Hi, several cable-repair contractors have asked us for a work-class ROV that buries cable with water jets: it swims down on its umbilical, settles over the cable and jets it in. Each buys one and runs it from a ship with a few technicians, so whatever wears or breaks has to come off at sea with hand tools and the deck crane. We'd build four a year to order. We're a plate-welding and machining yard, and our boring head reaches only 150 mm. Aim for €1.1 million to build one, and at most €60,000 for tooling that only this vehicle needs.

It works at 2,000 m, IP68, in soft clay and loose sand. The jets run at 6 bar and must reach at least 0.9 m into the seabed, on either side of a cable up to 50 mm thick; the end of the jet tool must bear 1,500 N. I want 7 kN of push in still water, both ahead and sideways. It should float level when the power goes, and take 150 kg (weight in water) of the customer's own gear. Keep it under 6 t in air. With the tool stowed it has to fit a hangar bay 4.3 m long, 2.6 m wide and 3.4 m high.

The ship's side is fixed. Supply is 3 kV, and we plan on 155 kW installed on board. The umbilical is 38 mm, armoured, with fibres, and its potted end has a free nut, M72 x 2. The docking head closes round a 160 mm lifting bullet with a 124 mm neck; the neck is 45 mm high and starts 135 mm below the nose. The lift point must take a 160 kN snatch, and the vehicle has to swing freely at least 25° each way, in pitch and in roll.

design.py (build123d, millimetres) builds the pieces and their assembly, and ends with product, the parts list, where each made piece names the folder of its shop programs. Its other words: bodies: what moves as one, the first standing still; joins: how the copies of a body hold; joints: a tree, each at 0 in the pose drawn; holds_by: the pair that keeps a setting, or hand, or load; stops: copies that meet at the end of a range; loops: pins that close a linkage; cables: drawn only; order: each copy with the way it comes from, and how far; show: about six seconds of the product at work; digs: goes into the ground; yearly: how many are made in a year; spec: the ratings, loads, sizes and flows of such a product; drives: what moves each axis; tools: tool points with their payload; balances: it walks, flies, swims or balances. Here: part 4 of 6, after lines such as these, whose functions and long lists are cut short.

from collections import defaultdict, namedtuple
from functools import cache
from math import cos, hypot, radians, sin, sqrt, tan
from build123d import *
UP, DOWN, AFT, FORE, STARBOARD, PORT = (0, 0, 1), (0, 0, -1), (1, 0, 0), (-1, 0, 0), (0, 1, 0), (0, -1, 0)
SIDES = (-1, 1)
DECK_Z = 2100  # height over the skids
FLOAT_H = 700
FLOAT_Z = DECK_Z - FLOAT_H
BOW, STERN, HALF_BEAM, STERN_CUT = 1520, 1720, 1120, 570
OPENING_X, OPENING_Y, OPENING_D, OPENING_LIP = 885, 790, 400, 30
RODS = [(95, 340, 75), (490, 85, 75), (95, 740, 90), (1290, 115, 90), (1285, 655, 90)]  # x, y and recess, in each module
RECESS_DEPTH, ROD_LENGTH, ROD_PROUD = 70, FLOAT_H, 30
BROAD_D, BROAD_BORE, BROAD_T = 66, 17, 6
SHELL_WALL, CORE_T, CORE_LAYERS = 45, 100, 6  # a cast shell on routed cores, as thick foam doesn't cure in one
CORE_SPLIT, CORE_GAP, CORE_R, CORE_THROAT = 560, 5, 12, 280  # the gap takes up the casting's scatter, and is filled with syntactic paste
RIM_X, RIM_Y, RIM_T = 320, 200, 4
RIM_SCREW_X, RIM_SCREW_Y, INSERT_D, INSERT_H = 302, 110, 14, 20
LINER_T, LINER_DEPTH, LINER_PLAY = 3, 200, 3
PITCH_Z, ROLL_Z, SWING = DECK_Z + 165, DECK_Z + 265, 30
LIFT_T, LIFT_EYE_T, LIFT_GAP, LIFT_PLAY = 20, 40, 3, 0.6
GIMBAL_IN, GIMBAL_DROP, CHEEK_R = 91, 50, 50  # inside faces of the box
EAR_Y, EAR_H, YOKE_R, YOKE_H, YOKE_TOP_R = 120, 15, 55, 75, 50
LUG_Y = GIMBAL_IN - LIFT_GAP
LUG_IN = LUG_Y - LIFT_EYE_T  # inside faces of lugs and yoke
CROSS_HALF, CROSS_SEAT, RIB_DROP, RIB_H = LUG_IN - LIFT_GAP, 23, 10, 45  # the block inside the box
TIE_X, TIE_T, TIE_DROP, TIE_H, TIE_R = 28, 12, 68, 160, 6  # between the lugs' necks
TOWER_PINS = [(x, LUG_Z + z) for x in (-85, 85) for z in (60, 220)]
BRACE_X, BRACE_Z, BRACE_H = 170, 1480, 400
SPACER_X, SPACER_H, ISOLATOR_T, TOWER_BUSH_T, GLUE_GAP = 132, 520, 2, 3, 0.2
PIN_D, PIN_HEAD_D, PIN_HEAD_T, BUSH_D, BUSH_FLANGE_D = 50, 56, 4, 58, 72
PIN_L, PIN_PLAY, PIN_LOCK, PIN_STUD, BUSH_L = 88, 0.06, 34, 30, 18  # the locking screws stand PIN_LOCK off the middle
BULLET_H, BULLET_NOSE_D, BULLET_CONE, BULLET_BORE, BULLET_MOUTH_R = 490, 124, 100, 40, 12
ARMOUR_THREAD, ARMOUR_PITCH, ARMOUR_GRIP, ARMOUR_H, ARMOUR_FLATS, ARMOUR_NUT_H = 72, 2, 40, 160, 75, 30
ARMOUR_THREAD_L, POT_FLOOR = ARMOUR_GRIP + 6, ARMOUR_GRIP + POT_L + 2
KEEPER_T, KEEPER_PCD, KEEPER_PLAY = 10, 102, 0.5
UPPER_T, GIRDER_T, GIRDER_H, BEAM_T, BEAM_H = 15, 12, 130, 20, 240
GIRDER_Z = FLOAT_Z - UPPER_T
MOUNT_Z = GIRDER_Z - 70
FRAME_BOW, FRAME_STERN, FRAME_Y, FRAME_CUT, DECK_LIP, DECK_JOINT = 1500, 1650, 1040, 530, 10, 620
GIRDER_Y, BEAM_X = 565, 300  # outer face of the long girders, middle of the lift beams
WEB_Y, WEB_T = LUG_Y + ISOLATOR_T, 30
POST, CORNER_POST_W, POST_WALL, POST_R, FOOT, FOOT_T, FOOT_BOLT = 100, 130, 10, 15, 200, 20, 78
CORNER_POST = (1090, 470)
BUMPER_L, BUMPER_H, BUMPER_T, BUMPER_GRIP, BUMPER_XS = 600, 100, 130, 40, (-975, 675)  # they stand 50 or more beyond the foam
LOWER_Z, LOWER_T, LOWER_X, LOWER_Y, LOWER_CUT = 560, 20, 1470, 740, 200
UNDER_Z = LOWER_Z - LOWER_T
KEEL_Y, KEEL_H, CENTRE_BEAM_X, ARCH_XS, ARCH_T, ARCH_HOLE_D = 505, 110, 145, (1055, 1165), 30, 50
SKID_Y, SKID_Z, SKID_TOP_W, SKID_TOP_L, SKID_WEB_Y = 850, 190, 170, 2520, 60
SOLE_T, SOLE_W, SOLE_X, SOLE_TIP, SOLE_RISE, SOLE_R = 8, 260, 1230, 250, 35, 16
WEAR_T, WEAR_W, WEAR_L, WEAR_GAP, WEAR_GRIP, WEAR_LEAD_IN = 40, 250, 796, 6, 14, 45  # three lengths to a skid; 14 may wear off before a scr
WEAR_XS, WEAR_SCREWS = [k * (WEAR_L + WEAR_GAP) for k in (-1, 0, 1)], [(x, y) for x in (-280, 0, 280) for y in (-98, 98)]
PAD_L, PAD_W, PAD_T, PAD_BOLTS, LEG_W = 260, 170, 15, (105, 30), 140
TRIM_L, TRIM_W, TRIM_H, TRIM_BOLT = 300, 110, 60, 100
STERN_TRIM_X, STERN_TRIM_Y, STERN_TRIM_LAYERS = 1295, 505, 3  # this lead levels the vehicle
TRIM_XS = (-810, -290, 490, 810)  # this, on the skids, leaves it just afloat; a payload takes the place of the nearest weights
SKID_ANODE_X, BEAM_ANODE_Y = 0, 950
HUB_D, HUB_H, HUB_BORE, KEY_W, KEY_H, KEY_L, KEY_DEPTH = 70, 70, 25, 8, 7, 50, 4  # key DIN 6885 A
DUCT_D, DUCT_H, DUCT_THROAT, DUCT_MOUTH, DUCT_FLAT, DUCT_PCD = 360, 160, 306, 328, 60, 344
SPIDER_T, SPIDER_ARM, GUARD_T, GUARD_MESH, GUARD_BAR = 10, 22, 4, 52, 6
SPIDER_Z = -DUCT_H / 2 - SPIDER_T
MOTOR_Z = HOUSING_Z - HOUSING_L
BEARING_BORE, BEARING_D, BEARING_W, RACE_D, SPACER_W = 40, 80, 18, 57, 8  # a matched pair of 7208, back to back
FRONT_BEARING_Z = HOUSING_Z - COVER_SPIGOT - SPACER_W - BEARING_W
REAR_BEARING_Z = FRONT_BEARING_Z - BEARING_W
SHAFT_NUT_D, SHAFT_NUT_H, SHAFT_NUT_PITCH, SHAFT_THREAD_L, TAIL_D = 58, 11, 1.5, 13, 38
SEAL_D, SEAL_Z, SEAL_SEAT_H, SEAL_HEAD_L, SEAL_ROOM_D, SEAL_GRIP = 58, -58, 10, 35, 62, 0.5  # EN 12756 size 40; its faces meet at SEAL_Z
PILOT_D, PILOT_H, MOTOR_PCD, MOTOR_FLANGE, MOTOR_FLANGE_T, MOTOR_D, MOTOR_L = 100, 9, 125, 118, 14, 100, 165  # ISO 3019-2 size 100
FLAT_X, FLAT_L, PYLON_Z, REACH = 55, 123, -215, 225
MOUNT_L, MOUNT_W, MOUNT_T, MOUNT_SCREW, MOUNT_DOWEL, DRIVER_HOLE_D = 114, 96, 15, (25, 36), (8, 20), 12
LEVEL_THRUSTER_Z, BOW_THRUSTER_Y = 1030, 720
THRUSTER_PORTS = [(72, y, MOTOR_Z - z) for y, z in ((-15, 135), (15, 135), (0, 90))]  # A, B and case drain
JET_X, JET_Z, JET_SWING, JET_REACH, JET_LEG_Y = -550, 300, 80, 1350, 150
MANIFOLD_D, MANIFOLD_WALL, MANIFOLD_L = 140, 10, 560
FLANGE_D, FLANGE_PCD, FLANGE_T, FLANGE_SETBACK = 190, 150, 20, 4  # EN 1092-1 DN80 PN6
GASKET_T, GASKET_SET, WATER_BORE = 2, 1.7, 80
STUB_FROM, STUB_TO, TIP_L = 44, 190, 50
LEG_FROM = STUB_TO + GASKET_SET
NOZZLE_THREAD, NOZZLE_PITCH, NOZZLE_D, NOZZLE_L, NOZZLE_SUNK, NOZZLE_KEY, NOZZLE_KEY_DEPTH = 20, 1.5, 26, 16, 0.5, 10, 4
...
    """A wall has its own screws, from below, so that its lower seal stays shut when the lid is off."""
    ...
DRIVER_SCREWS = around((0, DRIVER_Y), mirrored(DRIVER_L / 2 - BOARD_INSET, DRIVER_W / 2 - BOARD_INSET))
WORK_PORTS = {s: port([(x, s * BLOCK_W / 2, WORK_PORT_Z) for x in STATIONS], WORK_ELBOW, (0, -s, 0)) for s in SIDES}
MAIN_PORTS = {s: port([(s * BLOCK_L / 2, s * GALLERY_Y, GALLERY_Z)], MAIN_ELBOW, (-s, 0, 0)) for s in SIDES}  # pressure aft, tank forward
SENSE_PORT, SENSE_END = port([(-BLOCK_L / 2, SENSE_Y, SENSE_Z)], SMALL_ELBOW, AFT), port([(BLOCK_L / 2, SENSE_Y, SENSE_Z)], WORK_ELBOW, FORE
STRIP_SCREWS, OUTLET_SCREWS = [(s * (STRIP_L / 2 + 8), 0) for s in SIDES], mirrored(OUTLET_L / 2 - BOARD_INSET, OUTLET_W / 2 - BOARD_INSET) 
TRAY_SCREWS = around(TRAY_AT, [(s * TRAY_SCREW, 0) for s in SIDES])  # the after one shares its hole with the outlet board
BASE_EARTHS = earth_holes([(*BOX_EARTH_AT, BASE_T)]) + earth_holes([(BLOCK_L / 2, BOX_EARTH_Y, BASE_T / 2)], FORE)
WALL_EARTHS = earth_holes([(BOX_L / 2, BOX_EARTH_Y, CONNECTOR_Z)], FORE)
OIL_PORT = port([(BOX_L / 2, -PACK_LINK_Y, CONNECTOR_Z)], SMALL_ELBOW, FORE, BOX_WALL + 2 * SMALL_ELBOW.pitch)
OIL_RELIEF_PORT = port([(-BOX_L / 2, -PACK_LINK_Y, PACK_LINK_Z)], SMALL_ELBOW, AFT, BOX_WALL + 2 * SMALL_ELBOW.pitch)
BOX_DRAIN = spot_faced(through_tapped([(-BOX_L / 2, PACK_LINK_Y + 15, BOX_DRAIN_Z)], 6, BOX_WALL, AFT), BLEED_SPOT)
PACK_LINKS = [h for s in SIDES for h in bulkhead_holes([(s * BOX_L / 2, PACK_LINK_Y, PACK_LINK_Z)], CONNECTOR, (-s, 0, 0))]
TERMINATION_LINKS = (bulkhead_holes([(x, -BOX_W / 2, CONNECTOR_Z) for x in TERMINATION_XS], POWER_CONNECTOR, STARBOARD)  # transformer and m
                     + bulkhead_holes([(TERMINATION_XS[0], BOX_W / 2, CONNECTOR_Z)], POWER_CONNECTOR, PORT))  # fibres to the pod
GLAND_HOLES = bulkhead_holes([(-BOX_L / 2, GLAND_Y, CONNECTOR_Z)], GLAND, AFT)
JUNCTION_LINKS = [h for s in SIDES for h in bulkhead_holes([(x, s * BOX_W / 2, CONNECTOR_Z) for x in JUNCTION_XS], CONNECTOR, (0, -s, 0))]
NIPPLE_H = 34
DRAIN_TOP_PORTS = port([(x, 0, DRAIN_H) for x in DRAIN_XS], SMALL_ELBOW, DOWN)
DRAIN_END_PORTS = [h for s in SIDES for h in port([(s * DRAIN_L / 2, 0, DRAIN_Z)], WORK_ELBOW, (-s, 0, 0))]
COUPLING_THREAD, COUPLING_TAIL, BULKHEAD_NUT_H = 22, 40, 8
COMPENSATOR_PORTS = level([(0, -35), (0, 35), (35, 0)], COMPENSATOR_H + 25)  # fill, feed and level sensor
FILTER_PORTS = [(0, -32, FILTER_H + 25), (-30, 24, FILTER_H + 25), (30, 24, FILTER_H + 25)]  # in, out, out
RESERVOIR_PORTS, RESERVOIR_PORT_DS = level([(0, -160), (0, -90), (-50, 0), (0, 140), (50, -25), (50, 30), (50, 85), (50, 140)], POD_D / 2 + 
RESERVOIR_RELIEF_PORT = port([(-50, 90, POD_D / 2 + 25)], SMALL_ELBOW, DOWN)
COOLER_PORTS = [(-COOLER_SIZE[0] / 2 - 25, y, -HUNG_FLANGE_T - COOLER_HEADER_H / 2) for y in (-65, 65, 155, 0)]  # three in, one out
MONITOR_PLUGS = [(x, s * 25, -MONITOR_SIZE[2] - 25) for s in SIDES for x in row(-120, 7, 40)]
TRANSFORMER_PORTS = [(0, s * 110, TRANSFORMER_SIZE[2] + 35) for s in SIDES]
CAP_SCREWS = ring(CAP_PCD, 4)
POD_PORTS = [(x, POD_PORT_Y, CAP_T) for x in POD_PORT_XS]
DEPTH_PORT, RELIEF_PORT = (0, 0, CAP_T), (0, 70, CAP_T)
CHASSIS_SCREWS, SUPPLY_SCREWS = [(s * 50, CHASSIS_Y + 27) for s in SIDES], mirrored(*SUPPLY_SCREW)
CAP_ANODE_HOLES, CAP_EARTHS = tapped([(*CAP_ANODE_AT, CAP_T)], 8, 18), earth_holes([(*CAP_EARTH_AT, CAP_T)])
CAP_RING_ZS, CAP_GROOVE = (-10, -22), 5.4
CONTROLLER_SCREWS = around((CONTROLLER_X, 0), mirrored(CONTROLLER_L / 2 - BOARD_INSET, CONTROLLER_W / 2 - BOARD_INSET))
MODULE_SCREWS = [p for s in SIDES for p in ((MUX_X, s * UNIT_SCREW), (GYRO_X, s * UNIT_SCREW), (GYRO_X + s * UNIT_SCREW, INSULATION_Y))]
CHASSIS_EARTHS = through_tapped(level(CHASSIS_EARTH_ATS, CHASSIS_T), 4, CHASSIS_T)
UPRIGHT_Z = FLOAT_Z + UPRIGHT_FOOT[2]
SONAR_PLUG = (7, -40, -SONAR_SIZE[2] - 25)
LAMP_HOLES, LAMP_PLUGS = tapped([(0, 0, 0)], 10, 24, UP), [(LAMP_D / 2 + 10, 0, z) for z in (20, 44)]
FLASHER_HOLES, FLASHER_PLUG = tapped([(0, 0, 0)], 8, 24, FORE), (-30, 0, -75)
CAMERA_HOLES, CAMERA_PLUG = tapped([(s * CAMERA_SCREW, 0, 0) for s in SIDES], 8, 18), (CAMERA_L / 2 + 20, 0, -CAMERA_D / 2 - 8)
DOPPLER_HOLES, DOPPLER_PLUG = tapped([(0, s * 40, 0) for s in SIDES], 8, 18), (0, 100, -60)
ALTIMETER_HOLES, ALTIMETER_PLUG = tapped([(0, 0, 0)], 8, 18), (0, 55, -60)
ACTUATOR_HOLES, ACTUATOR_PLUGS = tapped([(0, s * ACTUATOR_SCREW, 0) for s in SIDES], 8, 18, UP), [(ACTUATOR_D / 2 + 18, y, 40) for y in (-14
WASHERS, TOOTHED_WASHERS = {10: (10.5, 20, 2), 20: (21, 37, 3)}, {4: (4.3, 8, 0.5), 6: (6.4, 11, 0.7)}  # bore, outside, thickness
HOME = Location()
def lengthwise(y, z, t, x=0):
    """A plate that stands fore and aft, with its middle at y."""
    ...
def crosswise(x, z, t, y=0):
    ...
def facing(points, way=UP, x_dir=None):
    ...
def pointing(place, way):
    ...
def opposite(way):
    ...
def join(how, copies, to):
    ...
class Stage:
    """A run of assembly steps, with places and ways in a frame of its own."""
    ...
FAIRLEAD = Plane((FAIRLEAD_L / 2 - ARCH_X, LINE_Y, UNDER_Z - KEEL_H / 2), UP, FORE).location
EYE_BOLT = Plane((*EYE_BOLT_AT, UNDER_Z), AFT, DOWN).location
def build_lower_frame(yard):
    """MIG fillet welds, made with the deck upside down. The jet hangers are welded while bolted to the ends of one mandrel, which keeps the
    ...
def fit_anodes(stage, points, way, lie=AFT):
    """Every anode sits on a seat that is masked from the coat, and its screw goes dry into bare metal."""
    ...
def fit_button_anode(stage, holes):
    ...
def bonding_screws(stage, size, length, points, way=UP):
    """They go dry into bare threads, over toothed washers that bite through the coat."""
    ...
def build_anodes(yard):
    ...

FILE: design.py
def build_skid(yard, side):
    skid = yard.bench(Pos(0, side * SKID_Y))
    sole = skid.put("Skid sole", Pos(0, 0, WEAR_T))
    webs = skid.put("Skid web", [lengthwise(s * SKID_WEB_Y, WEAR_T + SOLE_T, GIRDER_T) for s in SIDES], travel=170)
    join("weld", webs, sole + skid.put("Skid top", Pos(0, 0, SKID_Z - BEAM_T)))
    skid.put("Wear strip", [Pos(x, 0) for x in WEAR_XS], DOWN)
    skid.insert("Washer M10", facing(level(SOLE_SCREWS, WEAR_T - WEAR_GRIP), DOWN))
    skid.insert("Screw M10x40", facing(level(SOLE_SCREWS, WEAR_T - WEAR_GRIP - WASHERS[10][2]), DOWN), 70)
    skid.insert("Nut M10", facing(level(SOLE_SCREWS, WEAR_T + SOLE_T)), 30)  # drawn up snug only, so that the strips can slide as they swell
    fit_anodes(skid, [(SKID_ANODE_X, 0, SKID_Z)], UP)
    skid.put("Trim weight", [Pos(x, 0, SKID_Z) for x in TRIM_XS])
    skid.screws(16, 80, level(TRIM_BOLTS, SKID_Z + TRIM_H))
    yard.fit(f"skid {side:+}", skid, (0, side, 0), 400)
    yard.screws(16, 35, level(around((0, side * SKID_Y), SKID_BOLTS), SKID_Z + PAD_T))


POWER = Plane((0, 0, POWER_Z), AFT, PORT).location
TOOL_PUMP, THRUSTER_PUMP = Plane((0, -POWER_L / 2, POWER_Z), AFT, PORT).location, Plane((0, POWER_L / 2, POWER_Z), UP, STARBOARD).location
WATER_PUMP = Pos(PUMP_X, PUMP_Y, PUMP_Z)


def build_machinery(yard):
    yard.put("Channel", [Pos(s * CHANNEL_X, 0, LOWER_Z) for s in SIDES])
    pack = yard.bench()
    pack.unit({"Power motor": "frame", "Power rotor": "power rotor"}, POWER)
    pack.insert("Oil relief", [POWER * place for place in facing(mouths(MOTOR_RELIEF_PORT), STARBOARD)], 20)
    for s, name, place in ((-1, "Tool pump", TOOL_PUMP), (1, "Thruster pump", THRUSTER_PUMP)):
        shaft = Plane(place.position, AFT, (0, s, 0)).location
        pump = pack.bench()
        pump.step([pump.copy(name, place, "frame"), pump.copy(name + " shaft", shaft, "power rotor")], UP, 0)
        pump.put("Pump O-ring", place * Pos(0, 0, PUMP_RING_Z), (0, -s, 0), 70)
        pack.fit(name.lower(), pump, (0, s, 0), 80)
        pack.insert("Screw M16x45", [place * Pos(x, y, PUMP_FLANGE_T) for x, y in PUMP_BOLTS])
    yard.fit("power pack", pack, STARBOARD, 1800)
    yard.screws(16, 100, level(POWER_SCREWS, LOWER_Z + CHANNEL_H + MOTOR_FOOT_T))
    yard.unit({"Water pump": "frame", "Impeller": "impeller"}, WATER_PUMP, travel=600)
    yard.put("Transformer", Pos(TRANSFORMER_X, 0, LOWER_Z), travel=550)
    yard.put("Filter", facing(level(FILTERS, LOWER_Z), UP, AFT), travel=550)
    yard.put("Compensator", facing(level(COMPENSATORS, LOWER_Z), UP, AFT), travel=550)
    yard.screws(12, 45, level(UNIT_SCREWS, UNDER_Z), DOWN)
    for layer in range(STERN_TRIM_LAYERS):
        yard.put("Trim weight", facing([(STERN_TRIM_X, s * STERN_TRIM_Y, LOWER_Z + layer * TRIM_H) for s in SIDES], UP, STARBOARD), travel=550)
    yard.screws(16, 200, level(STERN_TRIM_BOLTS, LOWER_Z + STERN_TRIM_LAYERS * TRIM_H))


def fittings(stage, piece, holes, lift=0):
    """Elbows, plugs and connectors on a block or a wall, their outlets upward; those on one face go in together."""
    for along in dict.fromkeys(h.along for h in holes):
        stage.insert(piece, facing([(*h.at[:2], h.at[2] + lift) for h in holes if h.along == along], opposite(along), UP), 35)


def close_box(box, name, base, floor, wall, bulkheads):
    """bulkheads: {connector or gland: its holes}."""
    width, seal, lid, frame = (PACK_W, "Pack O-ring", "Pack lid", "Pack lid frame") if wall == "Pack wall" else (BOX_W, "Box O-ring", "Box lid", "Lid frame")
    lid_z, sunk = floor + BOX_H, BOX_GROOVE_DEPTH - BOX_CORD / 2
    join("press", box.put("Dowel 6x16", facing(level(WALL_DOWELS, floor - BOX_DOWEL[1] / 2)), travel=20), base)
    box.put(seal, Pos(0, 0, floor - sunk))
    sides = box.bench(Pos(0, 0, floor))
    sides.put(wall)
    for piece, holes in bulkheads.items():
        fittings(sides, piece, holes)
        fittings(sides, piece + " nut", [h._replace(at=tuple(Vector(h.at) + Vector(h.along) * (BOX_WALL - SPOT_DEPTH)), along=opposite(h.along)) for h in holes])
    fittings(sides, "Oil elbow", OIL_PORT)
    fittings(sides, "Oil relief", OIL_RELIEF_PORT)
    fittings(sides, "Bleed screw", BOX_DRAIN)
    box.fit(name + " wall", sides, travel=130)
    box.insert("Screw M6x35", facing(mouths(wall_screw_holes(width, floor)), DOWN), floor + 20)
    box.put(seal, Pos(0, 0, lid_z - sunk))
    box.put(lid, Pos(0, 0, lid_z))
    box.put(frame, Pos(0, 0, lid_z + LID_T))
    box.screws(6, 40, level(lid_screws(width), lid_z + LID_T + LID_FRAME_T))
    box.put("Bleed screw", Pos(*BLEED_AT, lid_z + LID_T), travel=20)


def build_valve_pack(yard, y, used):
    pack = yard.bench(Pos(PACK_X, y, LOWER_Z))
    manifold = pack.put("Valve manifold")
    for s in SIDES:
        fittings(pack, "Work elbow", WORK_PORTS[s][:used])
        fittings(pack, "Port plug", WORK_PORTS[s][used:])
        fittings(pack, "Main elbow", MAIN_PORTS[s])
    fittings(pack, "Oil elbow", SENSE_PORT)
    fittings(pack, "Port plug", SENSE_END)
    pack.put("Valve", [Pos(x, 0, BLOCK_H) for x in STATIONS])
    pack.screws(5, 60, [(x + dx, dy, BLOCK_H + VALVE_H) for x in STATIONS for dx, dy in VALVE_SCREWS])
    pack.insert("Long spacer", facing(level(DRIVER_SCREWS, BLOCK_H)), 80)
    pack.put("Driver board", Pos(0, DRIVER_Y, BLOCK_H + DRIVER_Z))
    pack.screws(4, 8, level(DRIVER_SCREWS, BLOCK_H + DRIVER_Z + BOARD_T))
    close_box(pack, f"valve pack {y:+}", manifold, BLOCK_H, "Pack wall", {"Connector": PACK_LINKS})
    yard.fit(f"valve pack {y:+}", pack, travel=550)


def build_boxes(yard):
    for y, used in zip(PACK_YS, (4, 4, 2)):
        build_valve_pack(yard, y, used)
    box = yard.bench(Pos(*TERMINATION_AT, LOWER_Z))
    base = box.put("Box base")
    box.put("Terminal strip", Pos(0, 0, BASE_T))
    box.screws(6, 20, level(STRIP_SCREWS, BASE_T + 8))
    box.put("Fibre tray", Pos(*TRAY_AT, BASE_T))
    box.screws(4, 10, level(TRAY_SCREWS, BASE_T + TRAY_FOOT[1]))
    for hole in BASE_EARTHS:
        bonding_screws(box, 6, 12, [hole.at], opposite(hole.along))
    close_box(box, "termination", base, BASE_T, "Termination wall", {"Power connector": TERMINATION_LINKS, "Cable gland": GLAND_HOLES})
    bonding_screws(box, 6, 12, [(x, y, z + BASE_T) for x, y, z in mouths(WALL_EARTHS)], AFT)
    yard.fit("termination box", box, travel=550)
    box = yard.bench(Pos(*JUNCTION_AT, LOWER_Z))
    base = box.put("Box base")
    box.insert("Short spacer", facing(level(OUTLET_SCREWS, BASE_T)))
    box.put("Outlet board", Pos(0, 0, BASE_T + CONTROLLER_Z))
    box.screws(4, 8, level(OUTLET_SCREWS, BASE_T + CONTROLLER_Z + BOARD_T))
    close_box(box, "junction", base, BASE_T, "Junction wall", {"Connector": JUNCTION_LINKS})
    yard.fit("junction box", box, travel=550)
    block = yard.bench(Pos(*DRAIN_AT, LOWER_Z))
    block.put("Drain block")
    block.insert("Drain nipple", facing(mouths(DRAIN_TOP_PORTS), UP, STARBOARD), 20)
    fittings(block, "Work elbow", DRAIN_END_PORTS)
    yard.fit("drain block", block, travel=550)
    yard.screws(10, 35, level(BOX_SCREWS, UNDER_Z), DOWN)
    yard.put("Fill panel", PANEL, travel=550)
    yard.screws(10, 30, level(PANEL_SCREWS, LOWER_Z + PANEL_T))
    yard.insert("Coupling", facing([(*PANEL_AT, LOWER_Z + z) for z in PANEL_ZS], PORT, AFT))
    yard.insert("Coupling nut", facing([(PANEL_AT[0], PANEL_AT[1] + PANEL_T, LOWER_Z + z) for z in PANEL_ZS], STARBOARD, AFT), 35)
    bonding_screws(yard, 6, 12, level(DECK_EARTHS, LOWER_Z))


PANEL = Plane((*PANEL_AT, LOWER_Z), STARBOARD, UP).location
POD = Plane((-POD_X, 0, POD_Z), AFT, PORT).location
POD_CAP = POD * Pos(0, 0, POD_L / 2)
POD_CHASSIS = POD_CAP * Plane((0, CHASSIS_Y, -CAP_SPIGOT), DOWN, STARBOARD).location
SUPPLY = POD * Pos(0, 0, CAP_SPIGOT - POD_L / 2)
RESERVOIR, COOLER, MONITOR = Pos(POD_X, 0, POD_Z), Pos(COOLER_X, 0, GIRDER_Z), Pos(0, MONITOR_Y, GIRDER_Z)


def build_pod(yard):
    """To open it: vent it, jack off the blind cap and unplug the supply; the rack then draws out with the other cap, 15 clear of the corner post."""
    rack = Stage(POD_CHASSIS)
    rack.put("Pod chassis")
    for piece, x in (("Multiplexer", MUX_X), ("Gyro", GYRO_X)):
        rack.put(piece, Pos(x, 0, CHASSIS_T))
    rack.put("Insulation monitor", Pos(GYRO_X, INSULATION_Y, CHASSIS_T) * Rot(Z=90))
    rack.screws(4, 10, level(MODULE_SCREWS, 0), DOWN)
    rack.insert("Short spacer", facing(level(CONTROLLER_SCREWS, CHASSIS_T)))
    rack.put("Controller board", Pos(CONTROLLER_X, 0, CHASSIS_T + CONTROLLER_Z))
    rack.screws(4, 8, level(CONTROLLER_SCREWS, CHASSIS_T + CONTROLLER_Z + BOARD_T))
    bonding_screws(rack, 4, 8, mouths(CHASSIS_EARTHS))
    rack.put("Leak probe", Pos(*PROBE_AT, CHASSIS_T), travel=60)
    head, tail = Stage(POD_CAP), Stage(POD * Rot(X=180) * Pos(0, 0, POD_L / 2))
    for cap, piece in ((head, "Connector cap"), (tail, "Blind cap")):
        cap.put(piece)
        for z in CAP_RING_ZS:
            cap.put("Cap O-ring", Pos(0, 0, z), DOWN, CAP_SPIGOT)
    for piece, points in (("Depth sensor", [DEPTH_PORT]), ("Pod connector", POD_PORTS), ("Relief valve", [RELIEF_PORT])):
        head.insert(piece, facing(points, UP, STARBOARD), 20)
    bonding_screws(head, 6, 12, mouths(CAP_EARTHS))
    for cap in (head, tail):
        fit_button_anode(cap, CAP_ANODE_HOLES)
    head.fit("pod rack", rack, DOWN)
    bonding_screws(head, 6, 16, level(CHASSIS_SCREWS, -CAP_SPIGOT - CHASSIS_T), DOWN)
    tail.put("Power supply", tail.at.inverse() * SUPPLY, DOWN)
    bonding_screws(tail, 6, 20, level(SUPPLY_SCREWS, -CAP_SPIGOT - SUPPLY_BASE_T), DOWN)
    pod = Stage(POD)
    pod.put("Pod tube")
    for s, name, cap in ((1, "pod head", head), (-1, "pod tail", tail)):
        pod.fit(name, cap, (0, 0, s), POD_L)
        bonding_screws(pod, 6, 40, level(CAP_SCREWS, s * (POD_L / 2 + CAP_T)), (0, 0, s))
    yard.put("Saddle", [lengthwise(y, LOWER_Z, SADDLE_T, x) for x, y in SADDLES], travel=550)
    yard.screws(12, 50, level(SADDLE_SCREWS, UNDER_Z), DOWN)
    yard.fit("pod", pod, travel=550)
    yard.put("Reservoir", RESERVOIR, travel=550)
    yard.insert("Oil relief", [RESERVOIR * place for place in facing(mouths(RESERVOIR_RELIEF_PORT))], 20)
    rubbers, bands = (yard.put(piece, facing(level(SADDLES, POD_Z), PORT, AFT), travel=550) for piece in ("Band rubber", "Band"))
    for rubber, band in zip(rubbers, bands):
        join("glue", [rubber], [band])
    yard.screws(10, 30, level(BAND_SCREWS, LOWER_Z + SADDLE_H + BAND_GAP + BAND_T))  # these draw the bands down across a gap, and squeeze the rubber by a sixth


JET_CAMERA, STERN_CAMERA = Pos(*JET_CAMERA_AT, UNDER_Z), Pos(*STERN_CAMERA_AT, UNDER_Z) * Rot(Z=180)
STERN_LAMPS = [Plane((ARCH_XS[1] + ARCH_T / 2, s * STERN_LAMP_Y, UNDER_Z - KEEL_H / 2), (0, s, 0), AFT).location for s in SIDES]
JET_LAMPS = [Plane((ARCH_XS[0] - ARCH_T / 2, s * JET_LAMP_Y, UNDER_Z - KEEL_H / 2), DOWN, FORE).location for s in SIDES]  # they light the legs for the jet camera
DOPPLER, ALTIMETER = Pos(*DOPPLER_AT, UNDER_Z), Pos(*ALTIMETER_AT, UNDER_Z)


def build_belly_sensors(yard):
    yard.put("Camera", [JET_CAMERA, STERN_CAMERA], DOWN, 300)
    yard.put("Doppler log", DOPPLER, DOWN, 300)
    yard.put("Altimeter", ALTIMETER, DOWN, 300)
    yard.screws(8, 35, level(SENSOR_SCREWS, LOWER_Z))
    for piece, lamps, way in (("Lamp", STERN_LAMPS, AFT), ("Jet lamp", JET_LAMPS, FORE)):
        yard.put(piece, lamps, way, 300)
        yard.screws(10, 45, [lamp.position - Vector(way) * ARCH_T for lamp in lamps], opposite(way))
        yard.then(DOWN, 500)


JET = Pos(JET_X, 0, JET_Z)
RAM = Pos(ANCHOR_X, 0, RAM_Z)


def pin_ram(yard, pin, x, body):
    y = FORK_Y + LEVER_T
    yard.insert(pin, facing([(x, -y, RAM_Z)], PORT), 100, body)
    yard.insert("Broad washer", facing([(x, RAM_PIN_L - y, RAM_Z)], STARBOARD), 35, body)
    yard.then(FORE, 70)
    yard.insert("Nut M16", facing([(x, RAM_PIN_L - y + BROAD_T, RAM_Z)], STARBOARD), 35, body)


def build_jet_tool(yard):
    """TIG welds. The hubs are welded last, on a mandrel through both; the feed pipe's flanges are tacked on the vehicle, so that it fits without strain."""
    ram = yard.bench(RAM)
    for x, half, body in zip((0, RAM_EYE_X - ANCHOR_X), ram.unit({"Ram barrel": "ram barrel", "Ram rod": "ram rod"}, HOME), ("ram barrel", "ram rod")):
        join("press", ram.insert("Ram bush", facing([(x, -RAM_BUSH_L / 2, 0)], STARBOARD), body=body), [half])
    yard.fit("cylinder", ram, FORE, ANCHOR_X - STIRRUP_X + 45)
    yard.then(DOWN, 400)
    pin_ram(yard, "Ram pin", ANCHOR_X, "frame")
    tool = yard.bench(JET, "jet legs")
    tube = tool.put("Jet manifold", Plane((0, 0, 0), AFT, STARBOARD).location)
    hubs = [tool.insert("Manifold hub", facing([(0, s * MANIFOLD_L / 2, 0)], (0, s, 0)))[0] for s in SIDES]
    necks = tool.insert("Leg stub", facing([(STUB_FROM, s * JET_LEG_Y, 0) for s in SIDES], AFT))
    flanges = tool.insert("Stub flange", facing([(STUB_TO - FLANGE_T, s * JET_LEG_Y, 0) for s in SIDES], AFT, UP))
    lean = radians(JET_SWING / 2)
    for piece, ys in (("Jet lever", symmetric_row(FORK_Y + LEVER_T / 2)), ("Jet horn", [LINE_Y])):
        join("weld", tool.put(piece, [lengthwise(y, 0, LEVER_T) * Rot(Z=JET_SWING / 2) for y in ys], (-sin(lean), 0, cos(lean))), tube)
    join("weld", hubs + necks, tube)
    for s, hub, neck, flange in zip(SIDES, hubs, necks, flanges):
        join("weld", [flange], [neck])
        join("press", tool.insert("Jet bush", facing([(0, s * (MANIFOLD_L / 2 + JET_HUB_L), 0)], (0, s, 0)), 60), [hub])
    yard.fit("jet manifold", tool, DOWN, 500)
    pin_ram(yard, "Shear pin", RAM_EYE_X, "jet legs")
    yard.insert("Eye bolt", [EYE_BOLT])
    for s in SIDES:
        swivel = yard.bench(JET * Plane((0, s * (HANGER_Y + BEAM_T), 0), AFT, (0, s, 0)).location)
        swivel.put("Swivel")
        swivel.put("Swivel O-ring", Pos(0, 0, SWIVEL_RING_Z), DOWN, 25)
        yard.fit(f"swivel {s:+}", swivel, (0, s, 0), 100)
        build_jet_leg(yard, s)
    outlets = [(JET_X, FEED_Y, z) for z in (JET_Z, PUMP_Z)]
    yard.insert("Flange gasket", facing(outlets, PORT, AFT))
    yard.insert("Flange gasket", facing([(JET_X, -FEED_Y, JET_Z)], STARBOARD, AFT))
    yard.insert("Blank flange", facing([(JET_X, GASKET_SET - FEED_Y, JET_Z)], STARBOARD, AFT))
    feed = yard.bench()
    pipe = feed.put("Feed pipe", Plane((JET_X, FEED_Y - GASKET_SET - FLANGE_SETBACK, JET_Z), PORT, FORE).location)
    join("weld", feed.put("Pipe flange", facing([(x, y - GASKET_SET, z) for x, y, z in outlets], PORT, AFT), STARBOARD), pipe)
    yard.fit("feed pipe", feed, PORT, 700)
    face = -FEED_Y + GASKET_SET + FLANGE_T
    yard.screws(16, 60, [(JET_X + x, face, JET_Z + z) for x, z in FLANGE_BOLTS], STARBOARD)
    for length, height in ((60, JET_Z), (40, PUMP_Z)):
        for s in SIDES:
            yard.screws(16, length, [(JET_X + x, -face, height + z) for x, z in FLANGE_BOLTS if x * s > 0], PORT)
            yard.then((s, 0, 0), 20)


def build_jet_leg(yard, side):
    axis = JET * Plane((0, side * JET_LEG_Y, 0), UP, AFT).location
    leg = yard.bench(axis * Rot(Z=-90 if side > 0 else 0), "jet legs")  # the legs are alike; a quarter turn brings the starboard one's rows ahead and inward
    tube = leg.put("Jet leg", Pos(0, 0, LEG_TUBE_FROM))
    join("weld", leg.put("Leg flange", Pos(0, 0, LEG_FROM), DOWN) + leg.put("Leg tip", Pos(0, 0, LEG_TUBE_FROM + LEG_TUBE_L)), tube)
    for holes, z in ((JET_LEG_HOLES[:NOZZLES_IN_ROW], 0), (JET_LEG_HOLES[NOZZLES_IN_ROW:], 0), (LEG_TIP_HOLES, LEG_TUBE_L)):
        leg.insert("Nozzle", [Pos(0, 0, LEG_TUBE_FROM + z) * place * Pos(0, 0, -NOZZLE_SUNK) for place in facing(mouths(holes), opposite(holes[0].along))], 20)
    yard.put("Flange gasket", axis * Pos(0, 0, STUB_TO), DOWN, 300, "jet legs")
    yard.fit(f"jet leg {side:+}", leg, DOWN, 400)
    yard.insert("Screw M16x40", [axis * Pos(x, y, LEG_FROM + FLANGE_T) for x, y in FLANGE_BOLTS], 60, "jet legs")

def build_upper_frame(yard):
    """MIG fillet welds, made with the decks upside down."""
    top = yard.bench()
    mid = top.put("Mid deck", Pos(0, 0, GIRDER_Z))
    bow, stern = top.put("Bow deck", Pos(0, 0, GIRDER_Z), FORE), top.put("Stern deck", Pos(0, 0, GIRDER_Z), AFT)
    join("weld", bow + stern, mid)

    def hang(piece, places, *to):
        copies = top.put(piece, places, DOWN, 800)
        join("weld", copies, sum(to, []))
        return copies

    at_sides = lambda y, t=GIRDER_T: [lengthwise(s * (y - t / 2), GIRDER_Z, t) for s in SIDES]
    beams = hang("Lift beam", [crosswise(s * BEAM_X, GIRDER_Z, BEAM_T) for s in SIDES], mid)
    webs = hang("Lift web", at_sides(WEB_Y + WEB_T, WEB_T), mid, beams)
    hang("Web brace", [crosswise(s * BRACE_X, BRACE_Z, GIRDER_T) for s in SIDES], webs)
    hang("Mid girder", at_sides(GIRDER_Y), mid, beams)
    bow_beam = hang("Bow beam", crosswise(GIRDER_T / 2 - FRAME_BOW, GIRDER_Z, GIRDER_T), bow)
    hang("Stern beam", crosswise(FRAME_STERN - GIRDER_T / 2, GIRDER_Z, GIRDER_T), stern)
    hang("Bow girder", at_sides(GIRDER_Y), bow, mid, beams[:1], bow_beam)
    hang("Bow knee", [lengthwise(s * BOW_THRUSTER_Y, GIRDER_Z, GIRDER_T, GIRDER_T - FRAME_BOW) for s in SIDES], bow, bow_beam)
    hang("Tie beam", crosswise(OPENING_X, GIRDER_Z, GIRDER_T), stern, hang("Stern girder", at_sides(GIRDER_Y), stern, mid, beams[1:]))
    hang("Edge girder", at_sides(FRAME_Y), bow, mid, stern, beams, bow_beam)
    cut = (FRAME_STERN - FRAME_CUT / 2, FRAME_Y - FRAME_CUT / 2)
    hang("Corner girder", [Plane((cut[0], s * cut[1], GIRDER_Z), (s, -1, 0), (-1, -s, 0)).location for s in SIDES], stern)
    for piece, places, decks in zip(("Mid post", "Corner post"), post_places(), (4 * mid, 2 * bow + 2 * stern)):
        posts = top.put(piece, [p * Pos(0, 0, FOOT_T) for p in places], DOWN, 900)
        for post, foot, deck in zip(posts, top.put("Post foot", places, DOWN), decks):
            join("weld", [post], [foot, deck])
        if piece == "Mid post":
            join("weld", posts[:2], beams[:1])
            join("weld", posts[2:], beams[1:])
    join("weld", top.put("Guard rail", Pos(-FRAME_BOW, 0, GIRDER_Z + GIRDER_MID), FORE, 300), bow_beam)
    join("glue", top.put("Hawse grommet", [Pos(HAWSE_X, s * HAWSE_Y, FLOAT_Z) for s in SIDES]), bow)
    for thruster in THRUSTERS:
        flange, out = thruster.at * Plane((FLAT_X, 0, PYLON_Z), UP, AFT).location, pointing(thruster.at, FORE)
        pylon = top.put("Pylon", flange * Pos(0, 0, MOUNT_T), out, 40)
        join("weld", pylon, [thruster.wall, *top.put("Pylon flange", flange, out, 40)])
    z = GIRDER_Z + GIRDER_MID
    faces = [Plane((x, s * FRAME_Y, z), AFT, (0, s, 0)) for s in SIDES for x in BUMPER_XS] + [Plane((cut[0], s * cut[1], z), (s, -1, 0), (1, s, 0)) for s in SIDES]
    for face in [*faces, Plane((FRAME_STERN, 0, z), STARBOARD, AFT)]:
        seats = [face.location * Pos(at) for at in mouths(BUMPER_HOLES)]
        top.insert("Bumper", [face.location])
        top.insert("Washer M10", seats, BUMPER_T)
        top.insert("Screw M10x70", [seat * Pos(0, 0, WASHERS[10][2]) for seat in seats], BUMPER_T + BUMPER_GRIP)
        top.insert("Nut M10", [seat * Pos(0, 0, -BUMPER_GRIP - GIRDER_T) * Rot(X=180) for seat in seats], 25)
    for s in SIDES:
        fit_anodes(top, [(s * BEAM_OUT, y, z) for y in symmetric_row(BEAM_ANODE_Y)], (s, 0, 0), STARBOARD)
        top.then(DOWN, 900)
    top.put("Oil cooler", COOLER, DOWN, 900)
    top.screws(12, 25, level(COOLER_SCREWS, GIRDER_Z - HUNG_FLANGE_T), DOWN)
    top.put("Monitor", MONITOR, DOWN, 900)
    top.screws(8, 25, level(MONITOR_SCREWS, GIRDER_Z - HUNG_FLANGE_T), DOWN)
    yard.fit("upper frame", top, travel=600)
    yard.screws(16, 40, level(FOOT_SCREWS, UNDER_Z), DOWN)


def bush_eye(stage, eye, z, way):
    """A flanged bush from each face."""
    for distance, out in ((LUG_Y, way), (LUG_IN, opposite(way))):
        join("press", stage.insert("Lift bush", facing([(way[0] * distance, way[1] * distance, z)], out), 30), [eye])


def pin_gimbal(yard, z, axis, locks):
    for s, lock in zip(SIDES, locks):
        way = Vector(axis) * s
        pin = facing([way * (GIMBAL_IN + LIFT_T) + (0, 0, z)], way, opposite(lock.along))[0]
        yard.insert("Lift pin", [pin], PIN_L + 10, "gimbal")
        yard.insert("Grease nipple", [pin * Pos(0, 0, PIN_HEAD_T)], 10, "gimbal")
        yard.insert("Screw M6x25", facing([Vector(lock.at) + (0, 0, PITCH_Z)], opposite(lock.along)), 100, "gimbal")


BULLET_Z = ROLL_Z + YOKE_H


def build_lift(yard):
    """TIG fillets with 2209 filler: 10 mm on the tower and the gimbal, and 12 mm round each yoke leg's lap and round its trunnion. Each pass is tested with dye.
    Tower, gimbal and yoke are each welded on a mandrel, then bored in line over a locating plug, and proof-loaded with 160 kN.
    The umbilical comes with its termination on: its bare core, whose ferrules and fibre plugs are staggered within its own diameter, is fed down through bullet and cross."""
    eye = LUG_Y - LIFT_EYE_T / 2
    tower = yard.bench()
    port_lug = tower.put("Lift lug", lengthwise(-eye, PITCH_Z, LIFT_EYE_T))
    spacers = tower.put("Lug spacer", [crosswise(s * SPACER_X, DECK_Z - SPACER_H / 2, LIFT_T) for s in SIDES], STARBOARD)
    ties = tower.put("Lug tie", [Plane((s * (TIE_X + TIE_T), 0, PITCH_Z - TIE_DROP - TIE_H / 2), STARBOARD, (-s, 0, 0)).location for s in SIDES], STARBOARD)
    lugs = port_lug + tower.put("Lift lug", lengthwise(eye, PITCH_Z, LIFT_EYE_T), STARBOARD)
    join("weld", spacers + ties, lugs)
    for s, lug in zip(SIDES, lugs):
        bush_eye(tower, lug, PITCH_Z, (0, s, 0))
        tower.put("Isolator", lengthwise(s * (WEB_Y - ISOLATOR_T / 2), GIRDER_Z, ISOLATOR_T), (0, s, 0))
    yard.fit("lift tower", tower, travel=330)
    for k, s in enumerate(SIDES, 1):
        join("glue", yard.insert("Tower bush", facing([(x, s * (WEB_Y + WEB_T), z) for x, z in TOWER_PINS], (0, s, 0))), [f"Lift web-{k}"])
    under_head = -WEB_Y - WEB_T - TOWER_BUSH_T
    yard.insert("Tower pin", facing([(x, under_head, z) for x, z in TOWER_PINS], PORT), TOWER_PIN_L + 2 * PIN_STUD)
    for piece, y in (("Broad washer", TOWER_PIN_L), ("Nut M16", TOWER_PIN_L + BROAD_T)):
        yard.insert(piece, facing([(x, under_head + y, z) for x, z in TOWER_PINS], STARBOARD))
    box = yard.bench(body="gimbal")
    cross = box.put("Gimbal cross", Pos(0, 0, PITCH_Z))
    cheeks = []
    for s in SIDES:
        rib = box.put("Gimbal rib", lengthwise(0, PITCH_Z - RIB_DROP, LIFT_T, s * (GIMBAL_IN + CROSS_HALF) / 2), (s, 0, 0))
        cheeks += box.insert("Gimbal cheek", facing([(s * GIMBAL_IN, 0, ROLL_Z)], (s, 0, 0), (0, s, 0)))
        join("weld", rib, cross + cheeks[-1:])
    for s in SIDES:
        join("weld", box.put("Gimbal side", lengthwise(s * (GIMBAL_IN + LIFT_T / 2), PITCH_Z, LIFT_T), (0, s, 0)), cheeks)
    yard.fit("gimbal", box, travel=150)
    pin_gimbal(yard, PITCH_Z, STARBOARD, PITCH_LOCKS)
    head = yard.bench(body="bullet")
    bullet = head.put("Bullet", Pos(0, 0, BULLET_Z))
    legs = [head.put("Yoke leg", crosswise(s * eye, ROLL_Z, LIFT_EYE_T), (s, 0, 0))[0] for s in SIDES]
    join("weld", legs, bullet)
    for s, leg in zip(SIDES, legs):
        bush_eye(head, leg, ROLL_Z, (s, 0, 0))
    yard.fit("bullet", head, travel=150)
    pin_gimbal(yard, ROLL_Z, AFT, ROLL_LOCKS)
    nose = BULLET_Z + BULLET_H
    yard.unit({"Armour termination": "bullet", "Armour nut": "bullet"}, Pos(0, 0, nose), travel=POT_FLOOR + 10)
    yard.put("Keeper plate", Pos(0, 0, nose), travel=ARMOUR_H + 10, body="bullet")
    yard.screws(8, 25, level(KEEPER_SCREWS, nose + KEEPER_T), body="bullet")


Thruster = namedtuple("Thruster", "name at wall")  # its pylon is welded to that copy


def thruster_places():
    """Port side first, the level ones before the vertical ones; a thruster's x points to the wall that carries it."""
    found = []
    for k, (s, side) in enumerate(zip(SIDES, ("port", "starboard")), 1):
        level_ones = []
        for end, name in zip(SIDES, ("bow", "stern")):
            out, axis = Vector(end, s, 0).normalized(), Vector(end, -s, 0).normalized()
            middle = Vector(end * CORNER_POST[0], s * CORNER_POST[1], LEVEL_THRUSTER_Z) + out * (POST / 2 + REACH) - axis * PYLON_Z
            level_ones.append(Thruster(f"{side} {name} thruster", Plane(middle, -out, axis).location, f"Corner post-{k + end + 1}"))
        bow = Plane((-FRAME_BOW - REACH, s * BOW_THRUSTER_Y, MOUNT_Z - PYLON_Z), AFT, UP).location
        stern = Plane((OPENING_X, s * OPENING_Y, MOUNT_Z - PYLON_Z), (0, -s, 0), UP).location
        found += [*level_ones, Thruster(f"{side} bow vertical", bow, "Bow beam-1"), Thruster(f"{side} stern vertical", stern, f"Stern girder-{k}")]
    return found


THRUSTERS = thruster_places()


def build_thruster(yard, thruster):
    name = thruster.name
    unit = yard.bench(thruster.at)
    housing = unit.put("Thruster housing")
    spindle = unit.bench(body=name)
    shaft = spindle.put("Propeller shaft")
    for z in (FRONT_BEARING_Z, REAR_BEARING_Z):
        inner, _ = spindle.unit({"Bearing inner": name, "Bearing outer": "frame"}, Pos(0, 0, z), DOWN, 200)
        join("press", [inner], shaft)
    spindle.put("Shaft nut", Pos(0, 0, REAR_BEARING_Z - SHAFT_NUT_H), DOWN, 120)
    join("press", spindle.put("Seal head", Pos(0, 0, SEAL_Z), travel=170), shaft)
    unit.fit(name + " spindle", spindle, travel=170)
    unit.put("Bearing spacer", Pos(0, 0, FRONT_BEARING_Z + BEARING_W), travel=200)
    nose = unit.bench()
    cover = nose.put("Seal cover")
    nose.put("Cover O-ring", Pos(0, 0, COVER_RING_Z), DOWN, 15)
    join("press", nose.put("Seal seat", Pos(0, 0, SEAL_Z), DOWN, 80), cover)
    unit.fit(name + " cover", nose, travel=190)
    unit.put("Spider", Pos(0, 0, SPIDER_Z), travel=170)
    unit.screws(6, 35, level(COVER_SCREWS, SPIDER_Z + SPIDER_T))
    fittings(unit, "Bleed screw", COVER_BLEEDS)
    unit.put("Key", way=AFT, travel=20, body=name)
    unit.put("Propeller", travel=110, body=name)
    unit.put("Washer M20", Pos(0, 0, HUB_H / 2), body=name)
    unit.put("Nut M20", Pos(0, 0, HUB_H / 2 + WASHERS[20][2]), body=name)
    unit.put("Duct", travel=170)
    unit.screws(6, 22, level(DUCT_SCREWS, SPIDER_Z), DOWN)
    unit.put("Guard", Pos(0, 0, DUCT_H / 2))
    unit.screws(6, 16, level(DUCT_SCREWS, DUCT_H / 2 + GUARD_T))
    drive = unit.bench()
    drive.unit({"Thruster motor": "frame", "Thruster motor shaft": name}, HOME)
    drive.put("Motor O-ring", Pos(0, 0, MOTOR_RING_Z), travel=60)
    unit.fit(name + " motor", drive, DOWN, 60)
    unit.screws(10, 30, level(MOTOR_SCREWS, MOTOR_Z - MOTOR_FLANGE_T), DOWN)
    fit_button_anode(unit, HOUSING_ANODE_HOLES)
    join("press", unit.insert("Dowel 8x20", facing([(FLAT_X - MOUNT_DOWEL[1] / 2, y, PYLON_Z + z) for z, y in MOUNT_DOWELS], AFT), 20), housing)
    if "vertical" in name:
        yard.fit(name, unit, pointing(thruster.at, FORE), (OPENING_D - DUCT_D) / 2 - 1)
        yard.then(UP, 700)
    else:
        yard.fit(name, unit, pointing(thruster.at, FORE), 700)
    for piece, x in (("Washer M10", 0), ("Screw M10x35", WASHERS[10][2])):
        yard.insert(piece, [thruster.at * place for place in facing([(FLAT_X + MOUNT_T + x, y, PYLON_Z + z) for z, y in MOUNT_SCREWS], AFT)], 40)
        if "vertical" not in name:
            yard.then(pointing(thruster.at, DOWN), 700)


SONAR, FLASHER = Pos(BAR_X, SONAR_Y, BAR_Z - BAR_H / 2), Pos(BAR_X - BAR_W / 2, FLASHER_Y, BAR_Z)
BOW_LAMPS = {s: facing([(BAR_X - UPRIGHT / 2, s * UPRIGHT_Y, z) for z in LAMP_ZS], FORE, (0, -s, 0)) for s in SIDES}
PAN = Pos(PAN_X, 0, FLOAT_Z)
TILT = Plane((PAN_X, HEAD_Y, PAN_Z + TILT_H), AFT, PORT).location
CAMERA_PLATE = TILT * Pos(0, 0, ACTUATOR_H + OUTPUT_H)
HEAD_CAMERA = CAMERA_PLATE * Pos(0, 0, HEAD_T) * Rot(X=180)


def build_bow_sensors(yard):
    bar = yard.bench()
    tube = bar.put("Light bar", Plane((BAR_X, -BAR_L / 2, BAR_Z), AFT, STARBOARD).location)
    uprights = bar.put("Upright", [Pos(BAR_X, s * UPRIGHT_Y, UPRIGHT_Z) for s in SIDES], DOWN)
    for upright, foot in zip(uprights, bar.put("Upright foot", [Pos(BAR_X, s * UPRIGHT_Y, FLOAT_Z) for s in SIDES], DOWN)):
        join("weld", [upright], [foot, *tube])
    yard.fit("light bar", bar, travel=700)
    yard.screws(10, 25, level(BAR_SCREWS, UPRIGHT_Z))
    yard.put("Sonar", SONAR, FORE, 200)
    yard.insert("Screw M10x25", facing([(BAR_X, SONAR_Y + s * SONAR_SCREW, BAR_Z - BAR_H / 2 + BAR_WALL) for s in SIDES]), 100)
    yard.put("Flasher", FLASHER, FORE)
    yard.insert("Screw M8x20", facing([(BAR_X - BAR_W / 2 + BAR_WALL, FLASHER_Y, BAR_Z)], AFT), 110)
    yard.insert("Lamp", BOW_LAMPS[-1] + BOW_LAMPS[1])
    yard.insert("Screw M10x25", facing([(BAR_X - UPRIGHT / 2 + BAR_WALL, s * UPRIGHT_Y, z) for s in SIDES for z in LAMP_ZS], AFT), 100)
    yard.unit({"Actuator": "frame", "Actuator output": "pan head"}, PAN)
    yard.screws(8, 30, level(PAN_SCREWS, GIRDER_Z), DOWN)
    yard.put("Pan bracket", Plane((PAN_X, HEAD_Y + HEAD_T, PAN_Z), PORT, UP).location, body="pan head")
    yard.screws(6, 16, [(PAN_X, s * OUTPUT_SCREW, PAN_Z + HEAD_T) for s in SIDES], body="pan head")
    yard.unit({"Actuator": "pan head", "Actuator output": "camera"}, TILT, FORE)
    yard.screws(8, 20, [(PAN_X, HEAD_Y + HEAD_T, PAN_Z + TILT_H + s * ACTUATOR_SCREW) for s in SIDES], STARBOARD, "pan head")
    yard.put("Camera plate", CAMERA_PLATE, PORT, body="camera")
    yard.insert("Countersunk M6x16", [CAMERA_PLATE * Pos(0, s * OUTPUT_SCREW, HEAD_T) for s in SIDES], 20, "camera")
    yard.put("Camera", HEAD_CAMERA, PORT, body="camera")
    yard.insert("Screw M8x20", [CAMERA_PLATE * Pos(s * CAMERA_SCREW, 0, 0) * Rot(X=180) for s in SIDES], 22, "camera")


def build_float(yard):
    """Cores, sleeves and inserts are bonded with epoxy; a jig with the decks' holes holds the sleeves until the paste round them has set."""
    for end, name in zip(SIDES, ("bow", "stern")):
        for s, side in zip(SIDES, ("Port", "Starboard")):
            module = yard.bench(Pos(0, 0, FLOAT_Z))
            shell = module.put(f"{side} {name} float")
            for piece in ("Centre core", f"{name.capitalize()} core"):
                above = shell
                for layer in reversed(range(CORE_LAYERS)):
                    core = module.put(piece, Plane((0, 0, CORE_GAP + CORE_T * (layer + (end * s < 0))), (end, 0, 0), (0, 0, end * s)).location, DOWN, FLOAT_H)
                    join("glue", core, above)
                    above = core
            join("glue", module.put("Sleeve", [Pos(end * x, s * y) for x, y, _ in RODS], travel=FLOAT_H + 10), shell)
            join("glue", module.put("Rim insert", Pos(end * RIM_SCREW_X, s * RIM_SCREW_Y, FLOAT_H - INSERT_H)), shell)
            join("glue", module.put("Deck socket", [Pos(*at) for at in socket_places(end, s)]), shell)
            yard.fit(f"{side.lower()} {name} float", module, travel=1850)
    rods, seat = [p for x, y, _ in RODS for p in mirrored(x, y)], DECK_Z - RECESS_DEPTH
    yard.insert("Broad washer", facing(level(rods, seat)), 100)
    yard.insert("Tie rod", facing(level(rods, seat + ROD_PROUD)), ROD_LENGTH + RECESS_DEPTH)
    for s in SIDES:
        yard.insert("Nut M16", facing([(x, y, GIRDER_Z) for x, y in rods if y * s > 0], DOWN), GIRDER_H + 20)  # locks each rod in its deck
        yard.then((0, s, 0), HALF_BEAM)
    yard.insert("Nut M16", facing(level(rods, seat + BROAD_T)), 100)
    well = yard.bench()
    rim = well.put("Well rim", Pos(0, 0, DECK_Z))
    for s in SIDES:
        join("weld", well.put("Well liner", Plane((s * LINER_X, s * LINER_Y, DECK_Z - LINER_DEPTH / 2), (-s, 0, 0), (0, -s, 0)).location, DOWN, 220), rim)
    yard.fit("well surround", well, travel=1300)
    yard.screws(6, 16, level(mirrored(RIM_SCREW_X, RIM_SCREW_Y), DECK_Z + RIM_T))


YARD = Stage()
build_lower_frame(YARD)
for side in SIDES:
    build_skid(YARD, side)
build_belly_sensors(YARD)
build_machinery(YARD)
build_boxes(YARD)
build_pod(YARD)
build_jet_tool(YARD)
build_upper_frame(YARD)
build_anodes(YARD)
build_lift(YARD)
for thruster in THRUSTERS:
    build_thruster(YARD, thruster)
build_bow_sensors(YARD)
build_float(YARD)


# ================================================================ hoses and cables
Port = namedtuple("Port", "at way body")
Conduit = namedtuple("Conduit", "d finish")
SUCTION_HOSE, TRUNK_HOSE, MAIN_HOSE, WORK_HOSE, SMALL_HOSE = (Conduit(d, "black rubber") for d in (48, 38, 30, 20, 12))  # bores 38, 25, 19, 12 and 6
OIL_TUBE, POWER_CABLE, SUPPLY_CABLE, SIGNAL_CABLE = Conduit(10, "#d8c27a plastic"), Conduit(24, "orange rubber"), Conduit(14, "orange rubber"), Conduit(10, "black rubber")
CORE, HEAVY_LEAD, LEAD, EARTH_LEAD = Conduit(8, "orange plastic"), Conduit(7, "grey plastic"), Conduit(4, "grey plastic"), Conduit(5, "#8fb41e plastic")
LINK_LEAD = Conduit(6, "grey plastic")  # the valves' 24 V and their RS-485 pair
ROPE = Conduit(10, "#e8641e plastic")  # braided Dyneema, 90 kN
BEND_RATIO, SLANT_LEAD = 3.5, 40


def ports(place, points, way, body="frame"):
    return [Port((place * Pos(*p)).position, Vector(pointing(place, way)), body) for p in points]


def outlets(place, holes, size, lift=0):
    """Where the hoses leave the elbows that stand in these holes."""
    return ports(place, [Vector(h.at) - Vector(h.along) * size.reach + (0, 0, lift + size.rise) for h in holes], UP)


def inner_ends(place, holes, size, lift):
    """The pins of bulkhead connectors, inside their box."""
    return [port for h in holes for port in ports(place, [Vector(h.at) + Vector(h.along) * size.grip + (0, 0, lift)], h.along)]


def square_end(port):
    """A port that points along a diagonal is left by a short slanted lead."""
    return port.at + port.way * SLANT_LEAD if max(map(abs, port.way)) < 0.9 else port.at


def route_corners(start, end, route):
    """A route is a row of moves: "z1100" goes along z to that height, and a bare "x" along x until it is level with the end."""
    here, goal, found = list(square_end(start)), list(square_end(end)), [start.at, square_end(start)]
    for move in route.split():
        axes = move.rstrip("-0123456789")
        for letter in axes:
            k = "xyz".index(letter)
            here[k] = int(move[len(axes):]) if letter == axes[-1] and move != axes else goal[k]
        found.append(Vector(*here))
    found.append(end.at)
    return [p for p, before in zip(found, [None, *found]) if before is None or (p - before).length > 1]


def cable(kind, through):
    return {"d": kind.d, "finish": kind.finish, "through": [[body, [round(v, 2) for v in at], [round(v, 3) for v in way]] for body, at, way in through]}


def run(kind, start, end, route=""):
    """Straights and arcs from port to port; a port on a moving body is followed by a free bight."""
    bends = route_corners(start, end, route)[1:-1] if route else []
    through = [(start.body, start.at, start.way)]
    for before, corner, after in zip([start.at, *bends], bends, [*bends[1:], end.at]):
        coming, going = (corner - before).normalized(), (after - corner).normalized()
        tangent = BEND_RATIO * kind.d * tan(radians(coming.get_angle(going)) / 2)
        through += [("frame", corner - coming * tangent, coming), ("frame", corner + going * tangent, going)]
    if bends and start.body != "frame":
        del through[1]
    through.append((end.body, end.at, -end.way))
    through = [point for point, after in zip(through, [*through[1:], None]) if after is None or (point[1] - after[1]).length > 1]
    return cable(kind, through)


def runs(kind, starts, ends, *routes):
    return [run(kind, *link) for link in zip(starts, ends, routes or [""] * len(ends))]


PACKS = [Pos(PACK_X, y, LOWER_Z) for y in PACK_YS]
TERMINATION, JUNCTION, DRAIN = (Pos(*at, LOWER_Z) for at in (TERMINATION_AT, JUNCTION_AT, DRAIN_AT))
PACK_FLOOR, BOX_FLOOR = BLOCK_H, BASE_T
A_PORTS, B_PORTS = ([p for pack in PACKS for p in outlets(pack, WORK_PORTS[s], WORK_ELBOW)] for s in SIDES)
TANK_PORTS, PRESSURE_PORTS = ([p for pack in PACKS for p in outlets(pack, MAIN_PORTS[s], MAIN_ELBOW)] for s in SIDES)
FORE_LINKS, AFT_LINKS = zip(*(outlets(pack, PACK_LINKS, CONNECTOR, PACK_FLOOR) for pack in PACKS))
THRUSTER_A, THRUSTER_B, THRUSTER_DRAINS = zip(*(ports(t.at, THRUSTER_PORTS, AFT) for t in THRUSTERS))
STATION_OF = (0, 3, 1, 2, 4, 7, 5, 6)  # the valve that feeds each thruster
PUMPS = ((TOOL_PUMP, TOOL_PUMP_L), (THRUSTER_PUMP, THRUSTER_PUMP_L))
PUMP_OUTLETS, PUMP_INLETS, PUMP_DRAINS, PUMP_PLUGS = ([p for place, length in PUMPS for p in ports(place, [pump_ports(length)[k]], way)]
                                                      for k, way in enumerate((STARBOARD, AFT, STARBOARD, STARBOARD)))
TOOL_PILOTS, THRUSTER_PILOTS = (ports(place, pilot_ports(length), STARBOARD) for place, length in PUMPS)
LOAD_SIGNALS = [p for pack in PACKS for p in outlets(pack, SENSE_PORT, SMALL_ELBOW)]
COOLER_ENDS, MONITOR_ENDS = ports(COOLER, COOLER_PORTS, FORE), ports(MONITOR, MONITOR_PLUGS, DOWN)
TOOL_FILTER, THRUSTER_FILTER = (ports(Pos(*at, LOWER_Z), FILTER_PORTS, UP) for at in FILTERS)
RESERVOIR_ENDS, WATER_MOTOR, RAM_ENDS = ports(RESERVOIR, RESERVOIR_PORTS, UP), ports(WATER_PUMP, PUMP_PORTS, AFT), ports(RAM, RAM_PORTS, STARBOARD, "ram barrel")
DRAIN_NIPPLES, DRAIN_ENDS = ports(DRAIN, [(x, 0, DRAIN_H + NIPPLE_H) for x in DRAIN_XS], UP), outlets(DRAIN, DRAIN_END_PORTS, WORK_ELBOW)
COMPENSATOR_FILLS, COMPENSATOR_FEEDS, COMPENSATOR_PLUGS = zip(*(ports(Pos(*at, LOWER_Z), COMPENSATOR_PORTS, UP) for at in COMPENSATORS))
FILL_TAILS = ports(PANEL, [(COUPLING_TAIL, 0, z) for z in PANEL_ZS], AFT)
MOTOR_SUPPLY, MOTOR_OIL, MOTOR_PLUG = ports(POWER, POWER_PORTS, STARBOARD)
OIL_ROOMS = [MOTOR_OIL, *(p for box in (TERMINATION, JUNCTION) for p in outlets(box, OIL_PORT, SMALL_ELBOW, BOX_FLOOR)),
             *(p for k in (0, 2, 1) for p in outlets(PACKS[k], OIL_PORT, SMALL_ELBOW, PACK_FLOOR))]
TO_TRANSFORMER, TO_MOTOR, TO_FIBRE = outlets(TERMINATION, TERMINATION_LINKS, POWER_CONNECTOR, BOX_FLOOR)
FROM_UMBILICAL, = ports(TERMINATION * Pos(0, 0, BOX_FLOOR), [Vector(h.at) + Vector(FORE) * GLAND.reach for h in GLAND_HOLES], FORE)
JUNCTION_ENDS = outlets(JUNCTION, JUNCTION_LINKS, CONNECTOR, BOX_FLOOR)
SECONDARY, PRIMARY = ports(Pos(TRANSFORMER_X, 0, LOWER_Z), TRANSFORMER_PORTS, UP)
POD_MAINS, POD_FIBRE, POD_SENSORS, POD_VALVES = ports(POD_CAP, [(x, y, z + POD_CONNECTOR.reach) for x, y, z in POD_PORTS], UP)
BOW_LAMP_PLUGS = {s: [ports(lamp, LAMP_PLUGS, AFT) for lamp in BOW_LAMPS[s]] for s in SIDES}
PAN_PLUGS, TILT_PLUGS = ports(PAN, ACTUATOR_PLUGS, AFT), ports(TILT, ACTUATOR_PLUGS, AFT, "pan head")
BOW_PLUGS = [*ports(ALTIMETER, [ALTIMETER_PLUG], STARBOARD), *ports(DOPPLER, [DOPPLER_PLUG], STARBOARD), BOW_LAMP_PLUGS[-1][0][0], PAN_PLUGS[0],
             *ports(SONAR, [SONAR_PLUG], DOWN), *ports(FLASHER, [FLASHER_PLUG], DOWN), BOW_LAMP_PLUGS[1][0][0]]

STERN_PLUGS = [p for camera in (JET_CAMERA, STERN_CAMERA) for p in ports(camera, [CAMERA_PLUG], AFT)] + [ports(lamp, LAMP_PLUGS, AFT)[0] for lamp in STERN_LAMPS]
MONITORED = [WATER_MOTOR[3], *COMPENSATOR_PLUGS, RAM_ENDS[2], PUMP_PLUGS[1], MOTOR_PLUG, PUMP_PLUGS[0], RESERVOIR_ENDS[6], AFT_LINKS[2]]
TOWER_TOP = Port(Vector(0, 0, DECK_Z), Vector(DOWN), "frame")


def umbilical_core(route):
    """Down the bullet's bore and through both axes of the gimbal, between the lugs, and bare into the termination box's gland."""
    core = run(POWER_CABLE, TOWER_TOP, FROM_UMBILICAL, route)
    above = (("bullet", BULLET_Z + BULLET_H + 60), ("bullet", BULLET_Z), ("gimbal", (PITCH_Z + ROLL_Z) / 2))
    return core | {"through": [[body, [0, 0, z], DOWN] for body, z in above] + core["through"]}


def service_loop(start, end):
    """A free loop across a joint of the camera head, long enough to keep a radius of 3.5 diameters over the joint's whole range."""
    middle = (start.at + end.at) / 2
    across = Vector(0, end.at.Y - start.at.Y, end.at.Z - start.at.Z).normalized()
    return cable(SIGNAL_CABLE, [(start.body, start.at, start.way), (end.body, (PAN_X + HEAD_LOOP, middle.Y, middle.Z), across), (end.body, end.at, -end.way)])


def retrieval_line():
    """If the shear pin parts, the legs fall plumb and take up its slack. With the vehicle latched in the docking head, the crew hooks its end from under the bow,
    and a tugger raises the legs with 3.5 kN and holds them until the skids are down; nobody goes under the load."""
    lean, mouth = radians(JET_SWING / 2), FAIRLEAD.position
    eye, inner = Vector(JET_X - LEVER_R * sin(lean), LINE_Y, RAM_Z), mouth - Vector(FAIRLEAD_L, 0, 0)
    bight = (eye + mouth) / 2 - Vector(0, 0, 0.75 * LINE_SLACK)
    ring = (EYE_BOLT * Pos(0, 0, EYE_BOLT_H - EYE_BOLT_D / 2)).position
    through = [("jet legs", eye + Vector(FORE) * EYE_R, FORE), *[("frame", at, FORE) for at in (bight, mouth, inner, ring)]]
    return {"d": ROPE.d, "finish": ROPE.finish, "through": [[body, [round(v, 2) for v in at], way] for body, at, way in through]}


def termination_leads():
    """Behind the gland the core parts: its conductors go to the strip, and its fibres plug into the tray, which is patched to their connector."""
    *power, fibres = inner_ends(TERMINATION, TERMINATION_LINKS, POWER_CONNECTOR, BOX_FLOOR)
    (core,) = inner_ends(TERMINATION, GLAND_HOLES, GLAND, BOX_FLOOR)
    terminals = [p for s in SIDES for p in ports(TERMINATION, [(x, s * STRIP_W / 2, BASE_T + CONNECTOR_Z) for x in TERMINATION_XS], (0, s, 0))]
    couplers = ports(TERMINATION * Pos(*TRAY_AT, BASE_T), [(x, (TRAY_FOOT[0] + TRAY_SIZE[1]) / 2, TRAY_SIZE[2]) for x in (-30, 30)], UP)
    return [*runs(CORE, [*power, core], terminals[:3], "", "", "x y"),
            *runs(LEAD, [fibres, core._replace(at=core.at + (0, 0, 8))], couplers, "y299 z680 xy z", "x-830 z696 xy z")]
